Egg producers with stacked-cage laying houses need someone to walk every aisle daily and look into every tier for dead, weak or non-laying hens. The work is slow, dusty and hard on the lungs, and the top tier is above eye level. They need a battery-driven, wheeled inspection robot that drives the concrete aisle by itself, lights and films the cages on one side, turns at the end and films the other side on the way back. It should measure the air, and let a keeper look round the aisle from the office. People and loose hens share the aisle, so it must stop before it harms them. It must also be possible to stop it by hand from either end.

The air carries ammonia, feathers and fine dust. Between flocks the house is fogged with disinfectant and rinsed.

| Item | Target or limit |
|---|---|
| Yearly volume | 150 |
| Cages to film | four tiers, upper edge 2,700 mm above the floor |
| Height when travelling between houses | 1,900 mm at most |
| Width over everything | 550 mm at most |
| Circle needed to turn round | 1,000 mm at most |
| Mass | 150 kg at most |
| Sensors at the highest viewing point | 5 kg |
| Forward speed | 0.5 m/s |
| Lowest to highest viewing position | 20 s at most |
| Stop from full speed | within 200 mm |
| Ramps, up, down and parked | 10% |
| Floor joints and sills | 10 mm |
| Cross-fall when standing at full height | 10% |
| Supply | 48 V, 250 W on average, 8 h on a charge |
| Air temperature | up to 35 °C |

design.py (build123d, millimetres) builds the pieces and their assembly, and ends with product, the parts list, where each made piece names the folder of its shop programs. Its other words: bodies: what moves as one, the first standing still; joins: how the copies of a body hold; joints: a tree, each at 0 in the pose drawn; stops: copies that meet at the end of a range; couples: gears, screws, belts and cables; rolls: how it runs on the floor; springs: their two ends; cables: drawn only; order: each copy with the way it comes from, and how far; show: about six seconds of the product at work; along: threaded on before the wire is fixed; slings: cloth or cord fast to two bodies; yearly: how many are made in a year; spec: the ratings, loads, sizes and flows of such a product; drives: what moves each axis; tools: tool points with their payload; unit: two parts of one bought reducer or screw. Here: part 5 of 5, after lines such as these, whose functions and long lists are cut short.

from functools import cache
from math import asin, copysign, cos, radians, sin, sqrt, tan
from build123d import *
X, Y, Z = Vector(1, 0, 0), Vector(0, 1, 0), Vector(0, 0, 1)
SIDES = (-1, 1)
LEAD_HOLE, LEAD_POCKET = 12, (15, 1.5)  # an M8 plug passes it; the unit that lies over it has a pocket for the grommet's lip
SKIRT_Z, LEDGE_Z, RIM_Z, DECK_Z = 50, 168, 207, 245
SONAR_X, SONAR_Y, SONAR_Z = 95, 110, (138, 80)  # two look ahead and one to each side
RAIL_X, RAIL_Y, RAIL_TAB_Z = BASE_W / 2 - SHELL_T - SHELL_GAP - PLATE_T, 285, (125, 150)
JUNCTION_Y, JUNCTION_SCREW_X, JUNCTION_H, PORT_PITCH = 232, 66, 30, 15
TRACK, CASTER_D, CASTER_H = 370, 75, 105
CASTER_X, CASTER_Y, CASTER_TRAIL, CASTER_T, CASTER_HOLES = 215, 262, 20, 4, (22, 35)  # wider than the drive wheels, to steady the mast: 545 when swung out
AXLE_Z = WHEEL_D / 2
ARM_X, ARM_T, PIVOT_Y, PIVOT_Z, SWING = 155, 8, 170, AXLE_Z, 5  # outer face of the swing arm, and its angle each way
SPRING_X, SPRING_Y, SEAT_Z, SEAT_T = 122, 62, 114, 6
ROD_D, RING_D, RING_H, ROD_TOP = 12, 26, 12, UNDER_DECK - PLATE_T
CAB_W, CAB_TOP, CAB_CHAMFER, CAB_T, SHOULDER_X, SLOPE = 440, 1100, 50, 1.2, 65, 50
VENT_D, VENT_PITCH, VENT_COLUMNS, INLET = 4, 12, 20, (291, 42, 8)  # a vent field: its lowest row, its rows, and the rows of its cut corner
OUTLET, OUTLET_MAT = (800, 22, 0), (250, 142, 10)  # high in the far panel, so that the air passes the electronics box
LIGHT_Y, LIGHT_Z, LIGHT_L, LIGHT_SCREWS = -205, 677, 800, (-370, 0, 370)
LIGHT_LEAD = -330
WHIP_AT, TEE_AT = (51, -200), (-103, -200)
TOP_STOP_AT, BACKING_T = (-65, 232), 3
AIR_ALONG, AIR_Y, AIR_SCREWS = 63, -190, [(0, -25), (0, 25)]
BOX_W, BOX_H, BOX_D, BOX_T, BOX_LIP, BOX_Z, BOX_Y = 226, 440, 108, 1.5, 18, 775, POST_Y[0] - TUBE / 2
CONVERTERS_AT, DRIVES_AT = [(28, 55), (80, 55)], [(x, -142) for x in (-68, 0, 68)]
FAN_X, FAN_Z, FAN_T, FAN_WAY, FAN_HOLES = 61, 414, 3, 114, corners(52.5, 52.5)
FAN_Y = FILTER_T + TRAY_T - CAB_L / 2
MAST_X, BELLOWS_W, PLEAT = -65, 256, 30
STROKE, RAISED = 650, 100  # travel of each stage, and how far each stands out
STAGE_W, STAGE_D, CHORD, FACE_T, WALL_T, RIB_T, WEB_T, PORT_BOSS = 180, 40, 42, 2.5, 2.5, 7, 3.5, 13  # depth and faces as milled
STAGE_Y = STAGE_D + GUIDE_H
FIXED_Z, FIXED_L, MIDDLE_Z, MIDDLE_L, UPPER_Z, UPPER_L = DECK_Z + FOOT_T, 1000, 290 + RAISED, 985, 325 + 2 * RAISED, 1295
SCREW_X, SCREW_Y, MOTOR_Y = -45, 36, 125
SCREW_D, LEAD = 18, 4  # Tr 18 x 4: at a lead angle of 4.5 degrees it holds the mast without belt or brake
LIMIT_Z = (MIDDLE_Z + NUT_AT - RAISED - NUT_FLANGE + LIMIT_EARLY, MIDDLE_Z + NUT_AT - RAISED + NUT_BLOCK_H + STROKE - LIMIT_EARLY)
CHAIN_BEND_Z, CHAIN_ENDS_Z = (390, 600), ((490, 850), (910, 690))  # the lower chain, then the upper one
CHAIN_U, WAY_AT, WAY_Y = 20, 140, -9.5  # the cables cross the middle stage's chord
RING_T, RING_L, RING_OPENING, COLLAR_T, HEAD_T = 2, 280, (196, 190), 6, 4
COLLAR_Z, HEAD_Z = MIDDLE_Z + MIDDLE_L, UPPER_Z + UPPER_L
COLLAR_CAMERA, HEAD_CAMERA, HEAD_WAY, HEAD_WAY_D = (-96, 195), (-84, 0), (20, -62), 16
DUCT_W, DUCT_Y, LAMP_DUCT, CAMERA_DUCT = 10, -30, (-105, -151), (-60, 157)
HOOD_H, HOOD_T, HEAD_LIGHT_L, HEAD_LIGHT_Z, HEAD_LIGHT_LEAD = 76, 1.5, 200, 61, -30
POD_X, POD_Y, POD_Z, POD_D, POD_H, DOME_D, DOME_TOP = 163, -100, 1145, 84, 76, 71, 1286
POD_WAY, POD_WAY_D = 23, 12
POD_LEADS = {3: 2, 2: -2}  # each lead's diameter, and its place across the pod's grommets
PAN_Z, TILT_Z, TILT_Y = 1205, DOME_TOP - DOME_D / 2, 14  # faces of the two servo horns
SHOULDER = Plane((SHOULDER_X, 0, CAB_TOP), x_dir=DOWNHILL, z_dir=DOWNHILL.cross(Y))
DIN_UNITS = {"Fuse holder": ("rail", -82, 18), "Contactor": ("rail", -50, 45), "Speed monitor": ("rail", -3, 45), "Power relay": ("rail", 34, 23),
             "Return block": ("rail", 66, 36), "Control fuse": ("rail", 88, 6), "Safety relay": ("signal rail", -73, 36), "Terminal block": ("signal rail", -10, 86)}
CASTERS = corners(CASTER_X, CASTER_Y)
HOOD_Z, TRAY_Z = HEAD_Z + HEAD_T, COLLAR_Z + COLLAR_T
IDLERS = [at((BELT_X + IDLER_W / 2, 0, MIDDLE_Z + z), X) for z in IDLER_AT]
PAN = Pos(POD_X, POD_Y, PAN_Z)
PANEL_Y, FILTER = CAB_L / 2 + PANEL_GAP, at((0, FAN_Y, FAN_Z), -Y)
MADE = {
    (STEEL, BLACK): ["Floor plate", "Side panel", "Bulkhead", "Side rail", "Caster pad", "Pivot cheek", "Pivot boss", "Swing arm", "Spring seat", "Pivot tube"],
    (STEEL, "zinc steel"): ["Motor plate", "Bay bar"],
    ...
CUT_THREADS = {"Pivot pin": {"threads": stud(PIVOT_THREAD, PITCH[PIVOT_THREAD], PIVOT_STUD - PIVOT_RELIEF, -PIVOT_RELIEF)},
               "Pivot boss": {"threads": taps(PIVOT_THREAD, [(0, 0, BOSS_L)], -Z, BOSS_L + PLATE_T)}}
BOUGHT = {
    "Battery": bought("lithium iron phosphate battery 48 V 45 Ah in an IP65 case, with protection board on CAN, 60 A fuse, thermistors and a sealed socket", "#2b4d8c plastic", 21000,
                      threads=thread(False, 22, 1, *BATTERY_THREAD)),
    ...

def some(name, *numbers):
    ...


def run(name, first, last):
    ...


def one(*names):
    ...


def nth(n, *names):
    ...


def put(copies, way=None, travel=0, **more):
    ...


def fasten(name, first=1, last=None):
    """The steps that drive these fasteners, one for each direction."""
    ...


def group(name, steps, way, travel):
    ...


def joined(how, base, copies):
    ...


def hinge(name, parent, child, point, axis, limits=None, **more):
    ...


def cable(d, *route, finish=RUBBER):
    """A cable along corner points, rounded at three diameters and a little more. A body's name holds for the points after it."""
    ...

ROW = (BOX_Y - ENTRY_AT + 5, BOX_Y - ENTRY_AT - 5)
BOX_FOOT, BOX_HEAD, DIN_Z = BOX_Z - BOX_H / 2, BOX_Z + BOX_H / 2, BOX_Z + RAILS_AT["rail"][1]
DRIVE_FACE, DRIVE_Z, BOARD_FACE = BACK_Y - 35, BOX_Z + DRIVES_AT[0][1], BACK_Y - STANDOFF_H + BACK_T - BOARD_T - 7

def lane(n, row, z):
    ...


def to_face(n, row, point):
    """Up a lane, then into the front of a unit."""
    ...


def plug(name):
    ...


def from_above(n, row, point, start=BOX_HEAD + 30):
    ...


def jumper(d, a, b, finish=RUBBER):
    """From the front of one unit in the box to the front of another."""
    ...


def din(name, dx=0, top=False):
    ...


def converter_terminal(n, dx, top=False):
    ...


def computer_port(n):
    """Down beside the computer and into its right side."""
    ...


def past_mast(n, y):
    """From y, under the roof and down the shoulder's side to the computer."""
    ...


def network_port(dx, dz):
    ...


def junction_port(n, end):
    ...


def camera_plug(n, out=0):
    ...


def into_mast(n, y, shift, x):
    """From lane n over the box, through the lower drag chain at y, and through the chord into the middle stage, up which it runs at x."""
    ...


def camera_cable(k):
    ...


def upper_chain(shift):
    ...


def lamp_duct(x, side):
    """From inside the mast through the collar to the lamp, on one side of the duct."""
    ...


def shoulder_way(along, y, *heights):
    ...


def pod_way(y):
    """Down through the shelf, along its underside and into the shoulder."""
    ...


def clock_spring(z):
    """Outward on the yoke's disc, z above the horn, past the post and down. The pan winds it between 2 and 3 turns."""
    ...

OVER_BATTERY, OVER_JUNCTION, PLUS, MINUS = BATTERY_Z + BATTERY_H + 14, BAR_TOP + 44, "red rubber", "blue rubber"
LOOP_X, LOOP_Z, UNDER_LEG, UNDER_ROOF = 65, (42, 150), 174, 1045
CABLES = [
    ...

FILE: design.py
    *[cable(4, (i * (RAIL_X - 28), SONAR_Y, SONAR_Z[1]), (i * 172, SONAR_Y, SONAR_Z[1]), (i * 170, 125, OVER_JUNCTION), (i * 140, 170, OVER_JUNCTION), (i * 135, JUNCTION_Y, OVER_JUNCTION), *junction_port(2 * i, 1)) for i in SIDES],
    # cabinet
    *[cable(3, (i * 20, FAN_Y + FAN_T + 25, FAN_Z), (i * 20, ROW[0], FAN_Z), *to_face(n, 0, plug(name))) for i, n, name in ((-1, 2, "left fan"), (1, 3, "right fan"))],
    *[cable(3, (SCREW_X, STAGE_Y + WEB_T / 2 + 10, z), (SCREW_X, 90, z), *way, (140, 125, 465), (140, -150, 465), lane(n, 0, 470), *to_face(n, 0, plug(name))[1:])
      for z, n, name, way in ((LIMIT_Z[0], 4, "low limit", [(SCREW_X, 90, 410), (140, 125, 410)]), (LIMIT_Z[1], 5, "high limit", [(SCREW_X, 90, 1010), (40, 125, 995), (140, 128, 860)]))],
    cable(4, *[(x, LIGHT_Y, LIGHT_Z + LIGHT_LEAD) for x in (-CAB_W / 2 - LEAD_POCKET[1], -150)], *to_face(2, 1, plug("light"))),
    cable(4.5, camera_plug(0), camera_plug(0, 24), (-120, ROW[1], 480), lane(11, 1, 480), lane(11, 1, network_port(0, -28)[2]), network_port(2.5, -28)),
    cable(4.5, camera_plug(1), camera_plug(1, 24), (-140, ROW[1], 1030), *from_above(9, 1, network_port(0, 10), 1030)[:1], lane(9, 1, BOX_HEAD - 12), (66, ROW[1], network_port(0, 10)[2]), network_port(-14, 10)),
    cable(3, (*WHIP_AT, CAB_TOP - 10), (*WHIP_AT, UNDER_ROOF), *past_mast(2, -160)),
    cable(3, (*TEE_AT, CAB_TOP - 10), (*TEE_AT, UNDER_ROOF), *past_mast(1, -160)),
    cable(4, *from_above(7, 0, din("Terminal block", top=True), UNDER_ROOF)[::-1], *past_mast(3, ROW[0]), finish="purple rubber"),
    cable(4.5, network_port(-14, -10), (66, ROW[0], network_port(0, -10)[2]), lane(8, 0, BOX_HEAD - 22), lane(8, 0, UNDER_ROOF), *past_mast(4, ROW[0]), finish="grey rubber"),
    cable(5, *computer_port(6)[::-1], (*computer_port(6)[0][:2], 480), (168, -150, 480), *to_face(11, 0, converter_terminal(1, -10, True))),
    cable(4, *shoulder_way(AIR_ALONG, AIR_Y, LEAD_POCKET[1], -22), *from_above(7, 1, din("Terminal block", top=True), BOX_HEAD + 22)),
    cable(4, (*TOP_STOP_AT, CAB_TOP - 36), (*TOP_STOP_AT, 1030), (-180, 150, 1030), (-180, -110, 1060), *from_above(1, 1, din("Safety relay", top=True), 1060)),
    # pod: the pan servo's lead; the camera's, which crosses the tilt on its axis, and the tilt servo's, both through the clock spring
    cable(3, (POD_X, POD_Y + 6, PAN_Z - 24), (POD_X, POD_Y + 18, PAN_Z - 24), (POD_X + POD_WAY, POD_Y + 12, PAN_Z - 24), *pod_way(POD_Y + POD_LEADS[3]), lane(5, 0, 1040), lane(5, 0, plug("pod")[2] + 40),
          (plug("pod")[0], ROW[0], plug("pod")[2]), plug("pod")),
    cable(2, "pod tilt", (POD_X + 22, POD_Y - 7, TILT_Z), (POD_X + 22, POD_Y - 20, TILT_Z), "pod pan", (POD_X, POD_Y - 20, TILT_Z), (POD_X - 14, POD_Y - 14, PAN_Z + 6), *clock_spring(6),
          (POD_X - 12, POD_Y + 15, PAN_Z - 36), (POD_X + POD_WAY, POD_Y + 14, PAN_Z - 36), *pod_way(POD_Y + POD_LEADS[2]), *past_mast(0, POD_Y)),

    cable(3, "pod pan", (POD_X, POD_Y - 16, TILT_Z - 12), (POD_X, POD_Y - 28, TILT_Z - 12), (POD_X - 14, POD_Y - 17, PAN_Z + 3.3), *clock_spring(3.3), (POD_X - 8, POD_Y + 18, PAN_Z - 24),
          (POD_X - 8, POD_Y + 6, PAN_Z - 24)),
    # mast: a network cable to each camera, and 24 V to the lamp and on to the head light
    cable(4.5, *camera_cable(0), (-26, WAY_Y, COLLAR_Z - 90), (-26, -37, COLLAR_Z - 40), (-26, -37, TRAY_Z + 22), (MAST_X + CAMERA_DUCT[0], 45, TRAY_Z + 22),
          (MAST_X + CAMERA_DUCT[0], 75, COLLAR_Z + COLLAR_T / 2), (MAST_X + CAMERA_DUCT[0], CAMERA_DUCT[1] - 4, COLLAR_Z + COLLAR_T / 2),
          (MAST_X + CAMERA_DUCT[0], CAMERA_DUCT[1] - 4, camera_plug(2).Z), camera_plug(2, 21), camera_plug(2)),
    cable(4.5, *camera_cable(1), (-28, WAY_Y - 14, CHAIN_ENDS_Z[1][0] - 260), (-26, WAY_Y - 14, CHAIN_ENDS_Z[1][0] + 35), *upper_chain(-6.5), (MAST_X + HEAD_WAY[0] - 1.6, HEAD_WAY[1], 800),
          (MAST_X + HEAD_WAY[0] - 1.6, HEAD_WAY[1], camera_plug(3).Z), camera_plug(3, 28), camera_plug(3)),
    cable(3, plug("light"), (plug("light")[0], ROW[0], plug("light")[2]), lane(11, 0, BOX_Z + 110), *into_mast(11, 0, (-3.3, 0), -21), *lamp_duct(-21, 1)),
    cable(3, "middle stage", *lamp_duct(MAST_X + CHAIN_U + 6.5, -1)[::-1], *upper_chain(6.5), (MAST_X + HEAD_WAY[0] + 2.3, HEAD_WAY[1], 800),
          (MAST_X + HEAD_WAY[0] + 2.3, HEAD_WAY[1], HOOD_Z + HEAD_LIGHT_Z),
          *[(MAST_X + u, HEAD_LIGHT_LEAD, HOOD_Z + HEAD_LIGHT_Z) for u in (-110, -BELLOWS_W / 2 - LEAD_POCKET[1])]),
    # inside the electronics box
    jumper(5, din("Fuse holder", top=True), din("Contactor", -10, True), PLUS),
    *[jumper(4, din("Contactor", 14 * k - 14), (x - 15, DRIVE_FACE, DRIVE_Z + 36), PLUS) for k, (x, _) in enumerate(DRIVES_AT)],
    *[jumper(4, din("Return block", 12 * k - 12), (x + 15, DRIVE_FACE, DRIVE_Z + 36), MINUS) for k, (x, _) in enumerate(DRIVES_AT)],
    jumper(4, din("Contactor", -16, True), din("Control fuse"), PLUS),
    jumper(3, din("Control fuse", top=True), din("Power relay", 8), PLUS),
    jumper(3, din("Return block", 16, True), din("Power relay", 8, True), MINUS),
    *[jumper(3, din("Power relay", -4, True), end, PLUS) for end in (converter_terminal(0, -10), converter_terminal(1, -10))],
    *[jumper(3, din("Return block", 12 * i, True), converter_terminal(n, 10), MINUS) for n, i in enumerate(SIDES)],
    jumper(3, converter_terminal(1, 0, True), network_port(-14, -28), PLUS),
    jumper(3, converter_terminal(1, 10, True), network_port(14, -28), MINUS),
    jumper(4, converter_terminal(0, -10, True), plug("supply")),
    jumper(4, converter_terminal(0, 0, True), din("Terminal block", 10)),
    jumper(4, din("Terminal block", -38, True), din("Safety relay", -12, True)),
    *[jumper(3, din("Terminal block", 10 * k - 10), (x - 8, DRIVE_FACE, DRIVE_Z + 30)) for k, (x, _) in enumerate(DRIVES_AT)],  # logic, brake supply and brake release
    *[jumper(3, din("Safety relay", 7), (x, DRIVE_FACE, DRIVE_Z + 30)) for x, _ in DRIVES_AT],  # quick stop and safe torque off
    jumper(3, din("Safety relay", 10), din("Contactor", 20, True)),
    jumper(3, plug("relay"), din("Power relay")),
    jumper(3, din("Terminal block", -28), din("Speed monitor", 10, True)),  # its 24 V, and the lidar's
    jumper(3, din("Speed monitor", -16, True), din("Safety relay")),
    *[jumper(3, din("Speed monitor", dx), (DRIVES_AT[n][0] + 8, DRIVE_FACE, DRIVE_Z + 30)) for n, dx in ((0, -4), (2, 14))],  # each wheel's encoder
    jumper(3, plug("band"), din("Terminal block", -38)),
    jumper(3, plug("can"), din("Terminal block", 28), "purple rubber"),
    jumper(3, plug("can"), (DRIVES_AT[1][0], DRIVE_FACE, DRIVE_Z + 36), "purple rubber"),
    *[jumper(3, (0, DRIVE_FACE, DRIVE_Z - 36), (DRIVES_AT[n][0], DRIVE_FACE, DRIVE_Z + 36), "purple rubber") for n in (0, 2)],
]

# ---- Bodies, joins and joints
HANDS = ((1, -1, "left"), (2, 1, "right"))
BODIES = {"frame": one("Floor plate")}
JOINS = [
    *joined("weld", "Floor plate-1", run("Side panel", 1, 2)),  # MIG
    *[[f"{name}-{n}", f"{side}-{2 - n % 2}", "weld"] for name in ("Bulkhead", "Caster pad") for side in ("Side panel", "Side rail") for n in range(1, 5)],
    *[[*nth(n, "Caster pad", "Bulkhead"), "weld"] for n in range(1, 5)],
    *[[*nth(n, *pair), "weld"] for pair in (("Pivot cheek", "Side rail"), ("Pivot boss", "Side panel")) for n in (1, 2)],
    *joined("press", "Floor plate-1", run("Bumper nut", 1, 4) + run("Guide nut", 1, 2)), *[[f"Skirt nut-{n}", f"Side rail-{(n + 3) // 4}", "press"] for n in range(1, 9)],
    *[[f"{nut}-{n}", f"{name}-{(n + 1) // 2}", "press"] for nut, name, count in (("Strap nut", "Battery strap", 4), ("Bracket nut", "Camera bracket", 8)) for n in range(1, count + 1)],
    *[[f"Deck nut-{n}", f"Side panel-{(n + 3) // 4}", "press"] for n in range(1, 9)],
    ["Near ledge-1", "Near skirt-1", "weld"], ["Far ledge-1", "Far skirt-1", "weld"], ["Switch plate-1", "Near ledge-1", "weld"],  # TIG
    ["Near wall-1", "Far wall-1", "weld"], *joined("weld", "Roof-1", one("Near wall", "Far wall", "Shoulder doubler")),  # TIG, ground and regrained
    *[[f"Post-{n}", f"{name}-{(n + 1) // 2}", "weld"] for n in range(1, 5) for name in ("Sole", "Tie")],
    *[[rung, post, "weld"] for rung in run("Box rung", 1, 2) for post in some("Post", 1, 3)], *joined("weld", "Mast rung-1", some("Post", 2, 4)),
    *joined("press", "Near wall-1", run("Panel standoff", 1, 9)), *joined("press", "Far wall-1", run("Panel standoff", 10, 18)), *joined("press", "Roof-1", run("Roof nut", 1, 6)),
    *joined("press", "Electronics box-1", run("Lid standoff", 1, 12)), *joined("press", "Mounting plate-1", run("Standoff", 1, 4)), *joined("press", "Fan plate-1", run("Tray nut", 1, 2)),
    *joined("press", "Deck-1", run("Foot dowel", 1, 2)), *joined("press", "Fixed stage-1", run("Stage dowel", 1, 2)),  # with retaining compound
    *[[f"Post nut-{n}", f"Post-{(n + 1) // 2}", "press"] for n in range(1, 9)], *joined("crimp", "Mast rung-1", run("Hanger nut", 1, 2) + run("Brace nut", 1, 2)),
    *joined("press", "Switch plate-1", run("Leg nut", 1, 4)), *joined("press", "Head hood-1", run("Hood spacer", 1, 6)), ["Hood gasket-1", "Head hood-1", "glue"],
    *joined("glue", "Collar-1", one("Lamp duct seal", "Camera duct seal")), *joined("press", "Deck-1", one("Power grommet", "Signal grommet")), ["Cap seal-1", "Bearing cap-1", "press"], ["Cabinet seal-1", "Deck-1", "glue"],
    *[[f"Box nut-{n}", f"Box rung-{(n + 1) // 2}", "crimp"] for n in range(1, 5)], ["Isolator knob-1", "Isolator-1", "press"],
    *joined("glue", "Service panel-1", one("Fan gasket", "Panel gasket")), *joined("glue", "Far panel-1", ["Outlet mat-1", "Panel gasket-2"]), ["Lid gasket-1", "Box lid-1", "glue"],
    *[[f"{name}-1", "DIN rail-1" if kind == "rail" else "Signal rail-1", "snap"] for name, (kind, *_) in DIN_UNITS.items()],
    *[[*nth(n, "Stop pad", "Stop block"), "glue"] for n in (1, 2)], ["Stop pad-3", "Collar-1", "glue"],
    ["LED strip-1", "Deck-1", "glue"], ["Battery mat-1", "Floor plate-1", "glue"], ["Top buffer-1", "Screw support-1", "glue"], ["Support bearing inner-1", "Lead screw-1", "press"],
    *joined("glue", "Near wall-1", run("Camera window", 1, 2)), ["Camera window-3", "Head hood-1", "glue"],  # silicone
    ["Pod window dome-1", "Pod body-1", "glue"], ["Pod camera-1", "Tilt arm-1", "glue"],
    *joined("glue", "Lower bellows-1", run("Bellows frame", 1, 2)), *joined("glue", "Upper bellows-1", run("Bellows frame", 3, 4)),  # and clamped by their screws
    *[[f"Idler bearing outer-{n}", f"Idler-{(n + 1) // 2}", "press"] for n in range(1, 5)],  # with retaining compound, as aluminium lets go when warm
]
JOINTS = [
    {"name": "lift", "type": "slide", "on": "frame", "moves": "middle stage", "at": [MAST_X, STAGE_Y / 2, MIDDLE_Z + 175], "axis": [0, 0, 1], "range": [-RAISED, STROKE - RAISED]},
    {"name": "head lift", "type": "slide", "on": "middle stage", "moves": "upper stage", "at": [MAST_X, -STAGE_Y / 2, UPPER_Z + 145], "axis": [0, 0, 1], "range": [-RAISED, STROKE - RAISED]},
    hinge("lift screw", "frame", "lift screw", (SCREW_X, SCREW_Y, FIXED_Z), Z),
    hinge("lift rotor", "frame", "lift rotor", (SCREW_X, MOTOR_Y, DECK_Z), Z),
    *[hinge(name, "middle stage", name, place.position, X) for name, place in zip(("lower idler", "upper idler"), IDLERS)],
    hinge("pan", "frame", "pod pan", PAN.position, Z, [-177.5, 177.5]),
    hinge("tilt", "pod pan", "pod tilt", (POD_X, POD_Y, TILT_Z), -Y, [-15, 75]),
]
STOPS = [{"joint": "lift", "at": -RAISED, "between": one("Middle stage", "Foot buffer")}, {"joint": "lift", "at": STROKE - RAISED, "between": one("Nut block", "Top buffer")},
         {"joint": "head lift", "at": -RAISED, "between": ["Carriage-5", "Stop pad-1"]}, {"joint": "head lift", "at": STROKE - RAISED, "between": ["Carriage-8", "Stop pad-3"]}]
for n, side, hand in HANDS:
    pair = (2 * n - 1, 2 * n)
    BODIES[f"{hand} arm"] = [*nth(n, "Swing arm", "Spring seat", "Pivot tube", "Wheel gearmotor", "Bearing housing", "Housing circlip", "Lip seal"),
                             *some("Pivot bush", *pair), *some("Wheel bearing outer", *pair), *run("Housing screw", 4 * n - 3, 4 * n)]
    BODIES[f"{hand} wheel"] = [*nth(n, "Axle", "Axle circlip", "Axle cap", "Wheel gearmotor shaft", "Wheel hub", "Tyre"), *some("Wheel bearing inner", *pair), *run("Wheel screw", 4 * n - 3, 4 * n)]
    JOINS += [*joined("weld", f"Swing arm-{n}", nth(n, "Spring seat", "Pivot tube")), *joined("press", f"Pivot tube-{n}", some("Pivot bush", *pair)),
              [*nth(n, "Lip seal", "Bearing housing"), "press"], [*nth(n, "Tyre", "Wheel hub"), "glue"], [*nth(n, "Arm buffer", "Spring rod"), "press"],
              [*nth(n, "Axle cap", "Axle"), "press"]]
    JOINTS += [hinge(f"{hand} suspension", "frame", f"{hand} arm", (side * ARM_X, PIVOT_Y, PIVOT_Z), -X, [-SWING, SWING]),
               hinge(f"{hand} wheel", f"{hand} arm", f"{hand} wheel", (side * TRACK / 2, 0, AXLE_Z), X)]
    STOPS += [{"joint": f"{hand} suspension", "at": way * SWING, "between": [f"Spring seat-{n}", f"Arm buffer-{ring}"]} for way, ring in ((1, n), (-1, n + 2))]
for n, (x, y) in enumerate(CASTERS, 1):
    BODIES[f"caster fork {n}"], BODIES[f"caster wheel {n}"] = nth(n, "Caster fork"), nth(n, "Caster wheel")
    JOINTS += [hinge(f"caster swivel {n}", "frame", f"caster fork {n}", (x, y, 87), Z), hinge(f"caster wheel {n}", f"caster fork {n}", f"caster wheel {n}", (x, y - CASTER_TRAIL, CASTER_D / 2), X)]
BODIES |= {
    "middle stage": [*one("Middle stage", "Cable sleeve", "Lead nut", "Nut block", "Stage belt", "Collar", "Mast lamp", "Upper bellows"), *run("Lead nut screw", 1, 4), *run("Carriage", 1, 4),
                     *run("Carriage screw", 1, 16), *run("Rail", 3, 4), *run("Rail screw", 33, 64), *run("Web screw", 9, 12), *some("Chain screw", 1, 2, 5, 6), *run("Idler bearing inner", 1, 4),
                     *nth(1, "Idler pin", "Idler spacer", "Idler clip"), *nth(2, "Idler pin", "Idler spacer", "Idler clip"), *run("Bellows frame", 2, 3), *run("Frame screw", 1, 6),
                     *run("Frame nut", 1, 6), *run("Port screw", 1, 2), *run("Lamp screw", 1, 2), *nth(3, "Camera", "Camera bracket"), *run("Camera screw", 5, 6), *run("Bracket screw", 5, 6),
                     *run("Bracket nut", 5, 6), *run("Stop block", 1, 2), *run("Stop pad", 1, 3), *run("Stop screw", 1, 4), *one("Lamp duct seal", "Camera duct seal")],
    "upper stage": [*one("Upper stage", "Upper drag chain", "Head plate", "Head grommet", "Head hood", "Head light"), *run("Carriage", 5, 8), *run("Carriage screw", 17, 32), *nth(2, "Belt clamp", "Clamp plate"), *run("Clamp screw", 5, 8),
                    *run("Web screw", 13, 14), *run("Chain bolt", 1, 2), *nth(4, "Bellows frame", "Camera", "Camera bracket"), *run("Frame screw", 7, 12), *run("Frame nut", 7, 12),
                    *run("Port screw", 3, 4), *run("Camera screw", 7, 8), *run("Bracket screw", 7, 8), *run("Bracket nut", 7, 8), *run("Light screw", 4, 5), "Camera window-3",
                    *one("Hood gasket", "Hood grommet"), *run("Hood spacer", 1, 6)],
    "lift screw": [*one("Lead screw", "Pulley spacer", "Pulley key", "Screw pulley", "Screw lock nut", "Support bearing inner"), *run("Thrust bearing inner", 1, 2)],
    "lift rotor": one("Lift motor shaft", "Motor pulley", "Pulley washer", "Pulley screw"),
    "lower idler": ["Idler-1", *run("Idler bearing outer", 1, 2)],
    "upper idler": ["Idler-2", *run("Idler bearing outer", 3, 4)],
    "pod pan": ["Pod servo horn-1", "Pan yoke-1", "Pod servo-2", *run("Horn screw", 1, 2), *run("Servo screw", 3, 4)],
    "pod tilt": ["Pod servo horn-2", "Tilt arm-1", "Pod camera-1", *run("Horn screw", 3, 4)],
}


# ---- Order of assembly
def race(name, n):
    return nth(n, f"{name} inner", f"{name} outer")


def drive_steps(n, side, hand):
    out = side * X
    bearings = [put(f"Bearing housing-{n}"), *[put(race("Wheel bearing", k), out, 40) for k in (2 * n - 1, 2 * n)], put(f"Housing circlip-{n}", out, 15), put(f"Lip seal-{n}", out, 10),
                put(f"Axle-{n}", out, 45), put(f"Axle circlip-{n}", -out, 10)]
    arm = [put(f"Swing arm-{n}"), put(f"Spring seat-{n}", -out, 10), put(f"Pivot tube-{n}", out, 80), put(f"Pivot bush-{2 * n - 1}", -out, 25), put(f"Pivot bush-{2 * n}", out, 25),
           put(nth(n, "Wheel gearmotor", "Wheel gearmotor shaft"), -out, 35), *group(f"{hand} hub", bearings, out, 35), *fasten("Housing screw", 4 * n - 3, 4 * n),
           *group(f"{hand} tyre", [put(f"Wheel hub-{n}"), put(f"Tyre-{n}", -out, 45)], out, 45), *fasten("Wheel screw", 4 * n - 3, 4 * n), put(f"Axle cap-{n}", out, 15)]
    return [put(f"Ultrasonic sensor-{n + 2}", out, 30), *fasten("Sonar nut", n + 2, n + 2),
            put(f"Spring rod-{n}", -Z, 210), *fasten("Rod screw", n, n), put(f"Spring guide-{n}", -Z, 160), put(f"Arm buffer-{n}", -Z, 80), put(f"Wheel spring-{n}", -Z, 160),
            *group(f"{hand} drive", arm, -Z, 150), put(f"Pivot pin-{n}", out, 180), put(f"Pivot clip-{n}", Z, 45), put(f"Arm buffer-{n + 2}", -Z, 15), put(f"Rod washer-{n}", -Z, 10),
            *fasten("Rod screw", n + 2, n + 2)]


def both_sides(name, travel):
    """Four copies from the left, and four from the right."""
    return [put(run(name, 4 * n - 3, 4 * n), side * X, travel) for n, side, _ in HANDS]


def camera_steps(n, *path):
    steps = [put(f"Camera bracket-{n}"), *fasten("Bracket nut", 2 * n - 1, 2 * n), put(f"Camera-{n}", -Y, 10), *fasten("Camera screw", 2 * n - 1, 2 * n)]
    return [{"group": f"camera {n}", "steps": steps}, put(f"@camera {n}", path=[list(move) for move in path]), *fasten("Bracket screw", 2 * n - 1, 2 * n)]


def idler_steps(n):
    wheel = [put(f"Idler-{n}"), *[put(race("Idler bearing", k), X, 20) for k in (2 * n - 1, 2 * n)], put(f"Idler spacer-{n}", -X, 10)]
    return [*group(f"idler {n}", wheel, -Y, 60), put(f"Idler pin-{n}", -X, 85), put(f"Idler clip-{n}", -Y, 30)]


def bellows_steps(name, n):
    return [put(f"{name} bellows-1"), put(f"Bellows frame-{n}", -Z, 5), put(f"Bellows frame-{n + 1}", Z, 5)]


CHASSIS = [put("Floor plate-1"), *fasten("Bumper nut"), *fasten("Guide nut"), put(run("Side panel", 1, 2), Z, 30),
           *[put(f"Pivot boss-{n}", side * X, 10) for n, side, _ in HANDS], put(run("Bulkhead", 1, 2), -Y, 60), put(run("Bulkhead", 3, 4), Y, 60),
           put(run("Caster pad", 1, 2), -Y, 60), put(run("Caster pad", 3, 4), Y, 60),
           *[step for n, side, hand in HANDS for step in group(f"{hand} rail", [put(f"Side rail-{n}"), put(f"Pivot cheek-{n}", -side * X, 10)], side * X, 15)], *fasten("Deck nut")]
SCREW_UNIT = [put(one("Lead screw", "Lead nut")), put("Nut block-1", Z, 650), *fasten("Lead nut screw")]
FIXED_STAGE = [put("Fixed stage-1"), put(run("Stage dowel", 1, 2), -Z, 10), put(run("Rail", 1, 2), -Y, 10), *fasten("Rail screw", 1, 32), put(run("Carriage", 1, 4), Z, 860), put(run("Limit switch", 1, 2), Y, 10)]
MIDDLE_STAGE = [put("Middle stage-1"), put("Cable sleeve-1", X, 50), put(run("Rail", 3, 4), -Y, 10), *fasten("Rail screw", 33, 64), put(run("Carriage", 5, 8), Z, 860), *idler_steps(1), *idler_steps(2),
                put("Stage belt-1", in_place="threaded"), put(run("Clamp plate", 1, 3), X, 32), put(some("Belt clamp", 1, 3), Y, 10), put("Belt clamp-2", -Y, 10), *fasten("Clamp screw"),
                put(run("Stop block", 1, 2), -Y, 10), *fasten("Stop screw"), put(run("Stop pad", 1, 2), -Y, 20)]
MAST_UNIT = [
    put("Mast foot-1"), put("Thrust shim-1", Z, 20), *[put(race("Thrust bearing", n), Z, 20) for n in (1, 2)],
    *group("cap", [put("Bearing cap-1"), put("Cap seal-1", Z, 10)], Z, 10), *fasten("Cap screw"), put(run("Foot buffer", 1, 2), Z, 12),
    *group("lead screw", SCREW_UNIT, Z, 65), put("Pulley spacer-1", -Z, 45), put("Pulley key-1", X, 10), put("Screw pulley-1", -Z, 35), *fasten("Screw lock nut"),
    put("Motor plate-1", -Z, 10), *fasten("Motor plate screw"), put(one("Lift motor", "Lift motor shaft"), Z, 55), *fasten("Motor screw"),
    put("Motor pulley-1", -Z, 25), put("Pulley washer-1", -Z, 5), *fasten("Pulley screw"), put("Drive belt-1", in_place="wound"),
    *group("fixed stage", FIXED_STAGE, Z, 820), *fasten("Stage screw"),
    *group("screw support", [put("Screw support-1"), put("Top buffer-1", -Z, 5)], Z, 240), put(race("Support bearing", 1), Z, 15), *fasten("Web screw", 1, 4),
    *group("middle stage", MIDDLE_STAGE, -Y, 100), *fasten("Carriage screw", 1, 16), *fasten("Web screw", 5, 12), put("Upper drag chain-1", -Y, 40), *fasten("Chain screw", 5, 6),
    put("Upper stage-1", -Y, 40), *fasten("Carriage screw", 17, 32), *fasten("Web screw", 13, 14), *fasten("Chain bolt")]
FRAME = [put("Mast rung-1"), put("Post-2", -X, 10), put("Post-4", X, 10), put(run("Tie", 1, 2), -Y, 10), put(some("Post", 1, 3), -Y, 10), put(run("Box rung", 1, 2), -Y, 30), put(run("Sole", 1, 2), -Z, 10),
         *both_sides("Post nut", 20), put(run("Hanger nut", 1, 2) + run("Box nut", 1, 4), -Y, 15), put(run("Brace nut", 1, 2), Z, 15)]
ELECTRONICS = [put("Mounting plate-1"), put(run("Standoff", 1, 4), Y, 18), put("Controller board-1", -Y, 10), *fasten("Board screw"), put(one("DIN rail", "Signal rail", "Network switch",
               "Converter 24 V", "Converter 12 V") + run("Servo drive", 1, 3), -Y, 10), *fasten("Unit screw"), put(one(*DIN_UNITS), -Y, 10)]
BOX_UNIT = [put("Electronics box-1"), put(run("Lid standoff", 1, 12), Y, 6), put("Cable entry-1", -Z, 10), put("Cable entry-2", Z, 10), *group("electronics", ELECTRONICS, -Y, 110)]
POD = [put("Pod shelf-1"), put("Pod grommet-1", Z, 10), put("Pod grommet-2", -SHOULDER.z_dir, 10), put("Pan cradle-1", Z, 10), *fasten("Cradle screw"), put(nth(1, "Pod servo", "Pod servo horn"), Z, 25), *fasten("Servo screw", 1, 2), put("Pan yoke-1", Z, 10),
       *fasten("Horn screw", 1, 2), put(nth(2, "Pod servo", "Pod servo horn"), Y, 25), *fasten("Servo screw", 3, 4), put("Tilt arm-1", Y, 30), *fasten("Horn screw", 3, 4), put("Pod camera-1", X, 10),
       put("Pod body-1", Z, 125), *fasten("Pod screw"), put("Pod window dome-1", Z, 55)]
CABINET = [put("Near wall-1"), put("Far wall-1", Y, 10), *group("roof", [put("Roof-1"), put("Shoulder doubler-1", -SHOULDER.z_dir, 10)], Z, 20), *fasten("Roof nut"),
           put(run("Panel standoff", 1, 9), Y, 6), put(run("Panel standoff", 10, 18), -Y, 6),
           put("Light bar-1", -X, 10), *fasten("Light screw", 1, 3), put("Lead grommet-1", X, 10), put(run("Camera window", 1, 2), -X, 10),
           *camera_steps(1, 110 * X, -160 * Y), *camera_steps(2, 110 * X, -160 * Y), put(one("Whip aerial", "Dipole stem", "Dipole bar"), Z, 15), *fasten("Aerial nut"), put("Stop button-2", Z, 40),
           put("Stop backing-1", -Z, 40), *fasten("Panel nut", 4, 4),
           put("Air sensor-1", SHOULDER.z_dir, 10), *fasten("Air sensor screw"), put("Lead grommet-2", -SHOULDER.z_dir, 10), *group("pod", POD, Z, 10), *fasten("Shelf screw")]
NEAR_SHELL = [put("Near skirt-1"), put("Near ledge-1", Z, 10), *group("switch plate", [put("Switch plate-1"), *fasten("Leg nut")], Z, 10),
              put(one("Charge diode", "Charge fuse"), X, 10), *fasten("Leg screw"), put("Near light band-1", Z, 10), put(one("Screen", "Screen glass"), -Y, 35), put("Screen clamp-1", Y, 35),
              *fasten("Screen screw"), put(one("Stop button", "Charge socket", "Reset button"), -Y, 40), put("Isolator-1", Y, 15), *fasten("Panel nut", 1, 3), put("Isolator knob-1", -Y, 16), *fasten("Button nut", 2, 2)]
FAR_SHELL = [put("Far skirt-1"), put("Far ledge-1", Z, 10), put("Far light band-1", Z, 10), put("Lidar-1", -Z, 50), *fasten("Lidar screw"), put("Charge block-1", Y, 10), *fasten("Charge block screw"),
             put(run("Charge contact", 1, 2), Y, 30), *fasten("Contact nut", 1, 2), put(run("Cable lug", 1, 2), -Y, 12), *fasten("Contact nut", 3, 4),
             put(run("Ultrasonic sensor", 1, 2), Y, 30), *fasten("Sonar nut", 1, 2), put("Brake release button-1", Y, 30), *fasten("Button nut", 3, 3)]
FAN_UNIT = [put("Fan plate-1"), *fasten("Tray nut"), put(run("Fan", 1, 2), Y, 10), *fasten("Fan screw")]
LID_WAY = [[0, -31.5, 0], [0, 0, -75], [0, -20, 0]]
ORDER = [
    *CHASSIS, *[step for hand in HANDS for step in drive_steps(*hand)],
    *[put(nth(n, "Caster plate", "Caster fork", "Caster wheel"), -Z, 20) for n in range(1, 5)],
    *[put(run("Caster nut", first, 16)[::2], j * Y, 25) for first, j in ((1, -1), (2, 1))], *fasten("Caster screw"),  # the nuts are slid in between plate and fork
    put("Guide sensor-1", -Z, 10), *fasten("Junction screw", 5, 6), put("Floor grommet-1", Z, 10), put("Battery mat-1", Z, 215),
    *[step for n in (1, 2) for step in group(f"strap {n}", [put(f"Battery strap-{n}"), *fasten("Strap nut", 2 * n - 1, 2 * n)], Z, 40)], *fasten("Strap screw"),
    put("Battery-1", -Y, 530),  # it is changed from the near end alone: rim, shell, bumper edge and bay bar come off, and the near strap is eased
    put(run("Bay bar", 1, 2), Z, 135), *fasten("Bar screw"), put(run("Junction box", 1, 2), Z, 10), *fasten("Junction screw", 1, 4),
    put("Battery plug-1", -Y, 12), put("Bumper edge-1", -Y, 10), put("Far bumper-1", Y, 10), *fasten("Bumper screw"), put("Floor grommet-2", -Y, 10), *both_sides("Skirt nut", 20),
    *group("deck", [put("Deck-1"), put("LED strip-1", -Z, 10), put(run("Grommet", 1, 2) + one("Power grommet", "Signal grommet"), Z, 15),
                    put(run("Foot dowel", 1, 2) + one("Cabinet seal"), Z, 10)], Z, 20), *fasten("Deck screw"),
    *group("mast", MAST_UNIT, Z, 50), *fasten("Foot screw"), put("Vision computer-1", Z, 10), *fasten("Computer screw"), *group("fans", FAN_UNIT, Z, 10), *fasten("Fan plate screw"),
    *group("fitted frame", [*FRAME, put("Chain hanger-1", -Y, 10), *fasten("Hanger screw"), *group("box", BOX_UNIT, -Y, 20), put(run("Seal washer", 1, 4), -Y, 100),
                            *fasten("Box screw")], Z, 1600),
    *fasten("Sole screw"), put("Mast brace-1", Y, 40), put(run("Brace washer", 1, 2), Y, 5), put(run("Brace washer", 3, 4), Z, 5), *fasten("Brace screw"),
    put("Lower drag chain-1", path=[[0, -40, 0], [220, 0, 0]]), *fasten("Chain screw", 1, 4),
    *group("cabinet", CABINET, Z, 1600), *both_sides("Wall washer", 5), *fasten("Wall screw"),
    {"group": "lid", "steps": [put("Box lid-1"), put("Lid gasket-1", Y, 10)]}, put("@lid", path=LID_WAY), *fasten("Lid screw"),  # through the near panel's opening
    put("Filter tray-1", -Y, 20), *fasten("Tray screw"), put("Inlet mat-1", -Y, 20),
    *group("lower bellows", bellows_steps("Lower", 1), Z, 730), *fasten("Roof screw"),
    *group("collar", [put("Collar-1"), *camera_steps(3, 20 * Z), put("Mast lamp-1", Z, 10), *fasten("Lamp screw"), put("Stop pad-3", -Z, 10),
                      put(one("Lamp duct seal", "Camera duct seal"), Z, 10)], Z, 460), *fasten("Port screw", 1, 2),
    *group("upper bellows", bellows_steps("Upper", 3), Z, 450), *fasten("Frame screw", 1, 6), *fasten("Frame nut", 1, 6),
    *group("head", [put("Head plate-1"), put("Head grommet-1", Z, 10), *camera_steps(4, 20 * Z)], Z, 10), *fasten("Port screw", 3, 4),
    *group("hood", [put("Head hood-1"), put(run("Hood spacer", 1, 6), Z, 6), put("Hood gasket-1", -Z, 10), put(["Head light-1", "Camera window-3"], -X, 10), *fasten("Light screw", 4, 5),
                    put("Hood grommet-1", X, 10)], Z, 80), *fasten("Frame screw", 7, 12), *fasten("Frame nut", 7, 12),
    *group("near shell", NEAR_SHELL, -Y, 340), *group("far shell", FAR_SHELL, Y, 340), *both_sides("Skirt washer", 5), *fasten("Skirt screw"),
    *group("near rim", [put("Near rim-1"), put("Power button-1", -Y, 30), *fasten("Button nut", 1, 1)], -Y, 340), put("Far rim-1", Y, 340), *fasten("Rim screw"),
    *group("near panel", [put("Service panel-1"), put(one("Panel gasket", "Fan gasket"), Y, 10)], -Y, 10),
    *group("far panel", [put("Far panel-1"), put(["Panel gasket-2", "Outlet mat-1"], -Y, 10)], Y, 15), *fasten("Panel screw"),
]

product = {
    "name": "Poultry house inspection robot",
    "yearly": 150,
    "pieces": {**{name: {"folder": name.lower().replace(" ", "_"), "material": material, "finish": finish, **CUT_THREADS.get(name, {})}
                  for (material, finish), names in MADE.items() for name in names}, **BOUGHT},
    "bodies": BODIES,
    "joins": JOINS,
    "joints": JOINTS,
    "stops": STOPS,
    "couples": [
        {"follows": "lift screw", "drive": "lift", "ratio": -360 / LEAD, "between": one("Lead screw", "Lead nut"), "unit": True},
        {"follows": "lift rotor", "drive": "lift screw", "between": one("Motor pulley", "Screw pulley"), "belt": "Drive belt-1"},
        # One run of the stage belt is clamped to the fixed stage and the other to the upper one, so the head rises twice as far as the middle stage.
        {"follows": "head lift", "drive": "lift", "ratio": 1, "between": some("Belt clamp", 2, 1), "belt": "Stage belt-1"},
        {"follows": "lower idler", "drive": "upper idler", "between": run("Idler", 1, 2), "belt": "Stage belt-1"},
    ],
    # Ahead the robot runs at up to 0.5 m/s while the lidar's zone, 400 deep before the bumper, is clear: it stops in 50 of reaction and 83 of braking. When the zone is
    # occupied, the speed monitor holds it to 0.3 m/s, which it stops from in 9 and 30, within the far bumper's 45 of travel.
    # It turns on the spot at the aisle's end, and backs at 0.1 m/s only, which it stops from in 8 mm, within the near edge's travel.
    "drives": [
        *[{"joint": f"{hand} wheel", "by": nth(n, "Wheel gearmotor", "Wheel gearmotor shaft"), "rated": 21, "peak": 50, "speed": 380, "brake": True} for n, _, hand in HANDS],
        {"joint": "lift", "by": one("Lift motor", "Lift motor shaft"), "rated": 1350, "peak": 3000, "speed": 50, "brake": True},
        *[{"joint": name, "by": nth(n, "Pod servo", "Pod servo horn"), "rated": 0.12, "peak": 0.36, "speed": 120} for n, name in ((1, "pan"), (2, "tilt"))],  # at the board's 5 V
    ],
    "tools": [{"on": "Head plate-1", "at": [MAST_X, 0, HOOD_Z], "payload_kg": 5}],
    "rolls": {"along": [0, 1, 0], "wheels": [*[[f"{hand} wheel", f"Tyre-{n}"] for n, _, hand in HANDS], *[[f"caster wheel {n}", f"Caster wheel-{n}"] for n in range(1, 5)]]},
    "springs": [{"copy": f"Wheel spring-{n}", "from": ["frame", [side * SPRING_X, SPRING_Y, ROD_TOP]], "to": [f"{hand} arm", [side * SPRING_X, SPRING_Y, SEAT_Z + SEAT_T]]} for n, side, hand in HANDS],
    "slings": [["Lower bellows-1", "frame", "middle stage"], ["Upper bellows-1", "middle stage", "upper stage"],
               ["Lower drag chain-1", "frame", "middle stage"], ["Upper drag chain-1", "middle stage", "upper stage"]],
    "cables": CABLES,
    "order": ORDER,
    "show": [{"light": True, "move": {"roll": 250, "pan": -90}, "seconds": 1.5}, {"move": {"lift": 260, "tilt": 45}, "seconds": 2}, {"move": {"roll": 700, "pan": 90, "tilt": -10}, "seconds": 2},
             {"move": {"lift": 0, "pan": 0, "tilt": 0}, "seconds": 1.5}],
    "spec": {"grams": 139000, "volts": 48, "watts": 250, "run_hours": 8,
             "flows": [{"of": "air", "in": [FAN_X, FAN_Y - 1, FAN_Z + 40], "out": [0, PANEL_Y - OUTLET_MAT[2] - 5, OUTLET[0] + 60], "bore": VENT_D}]},
}
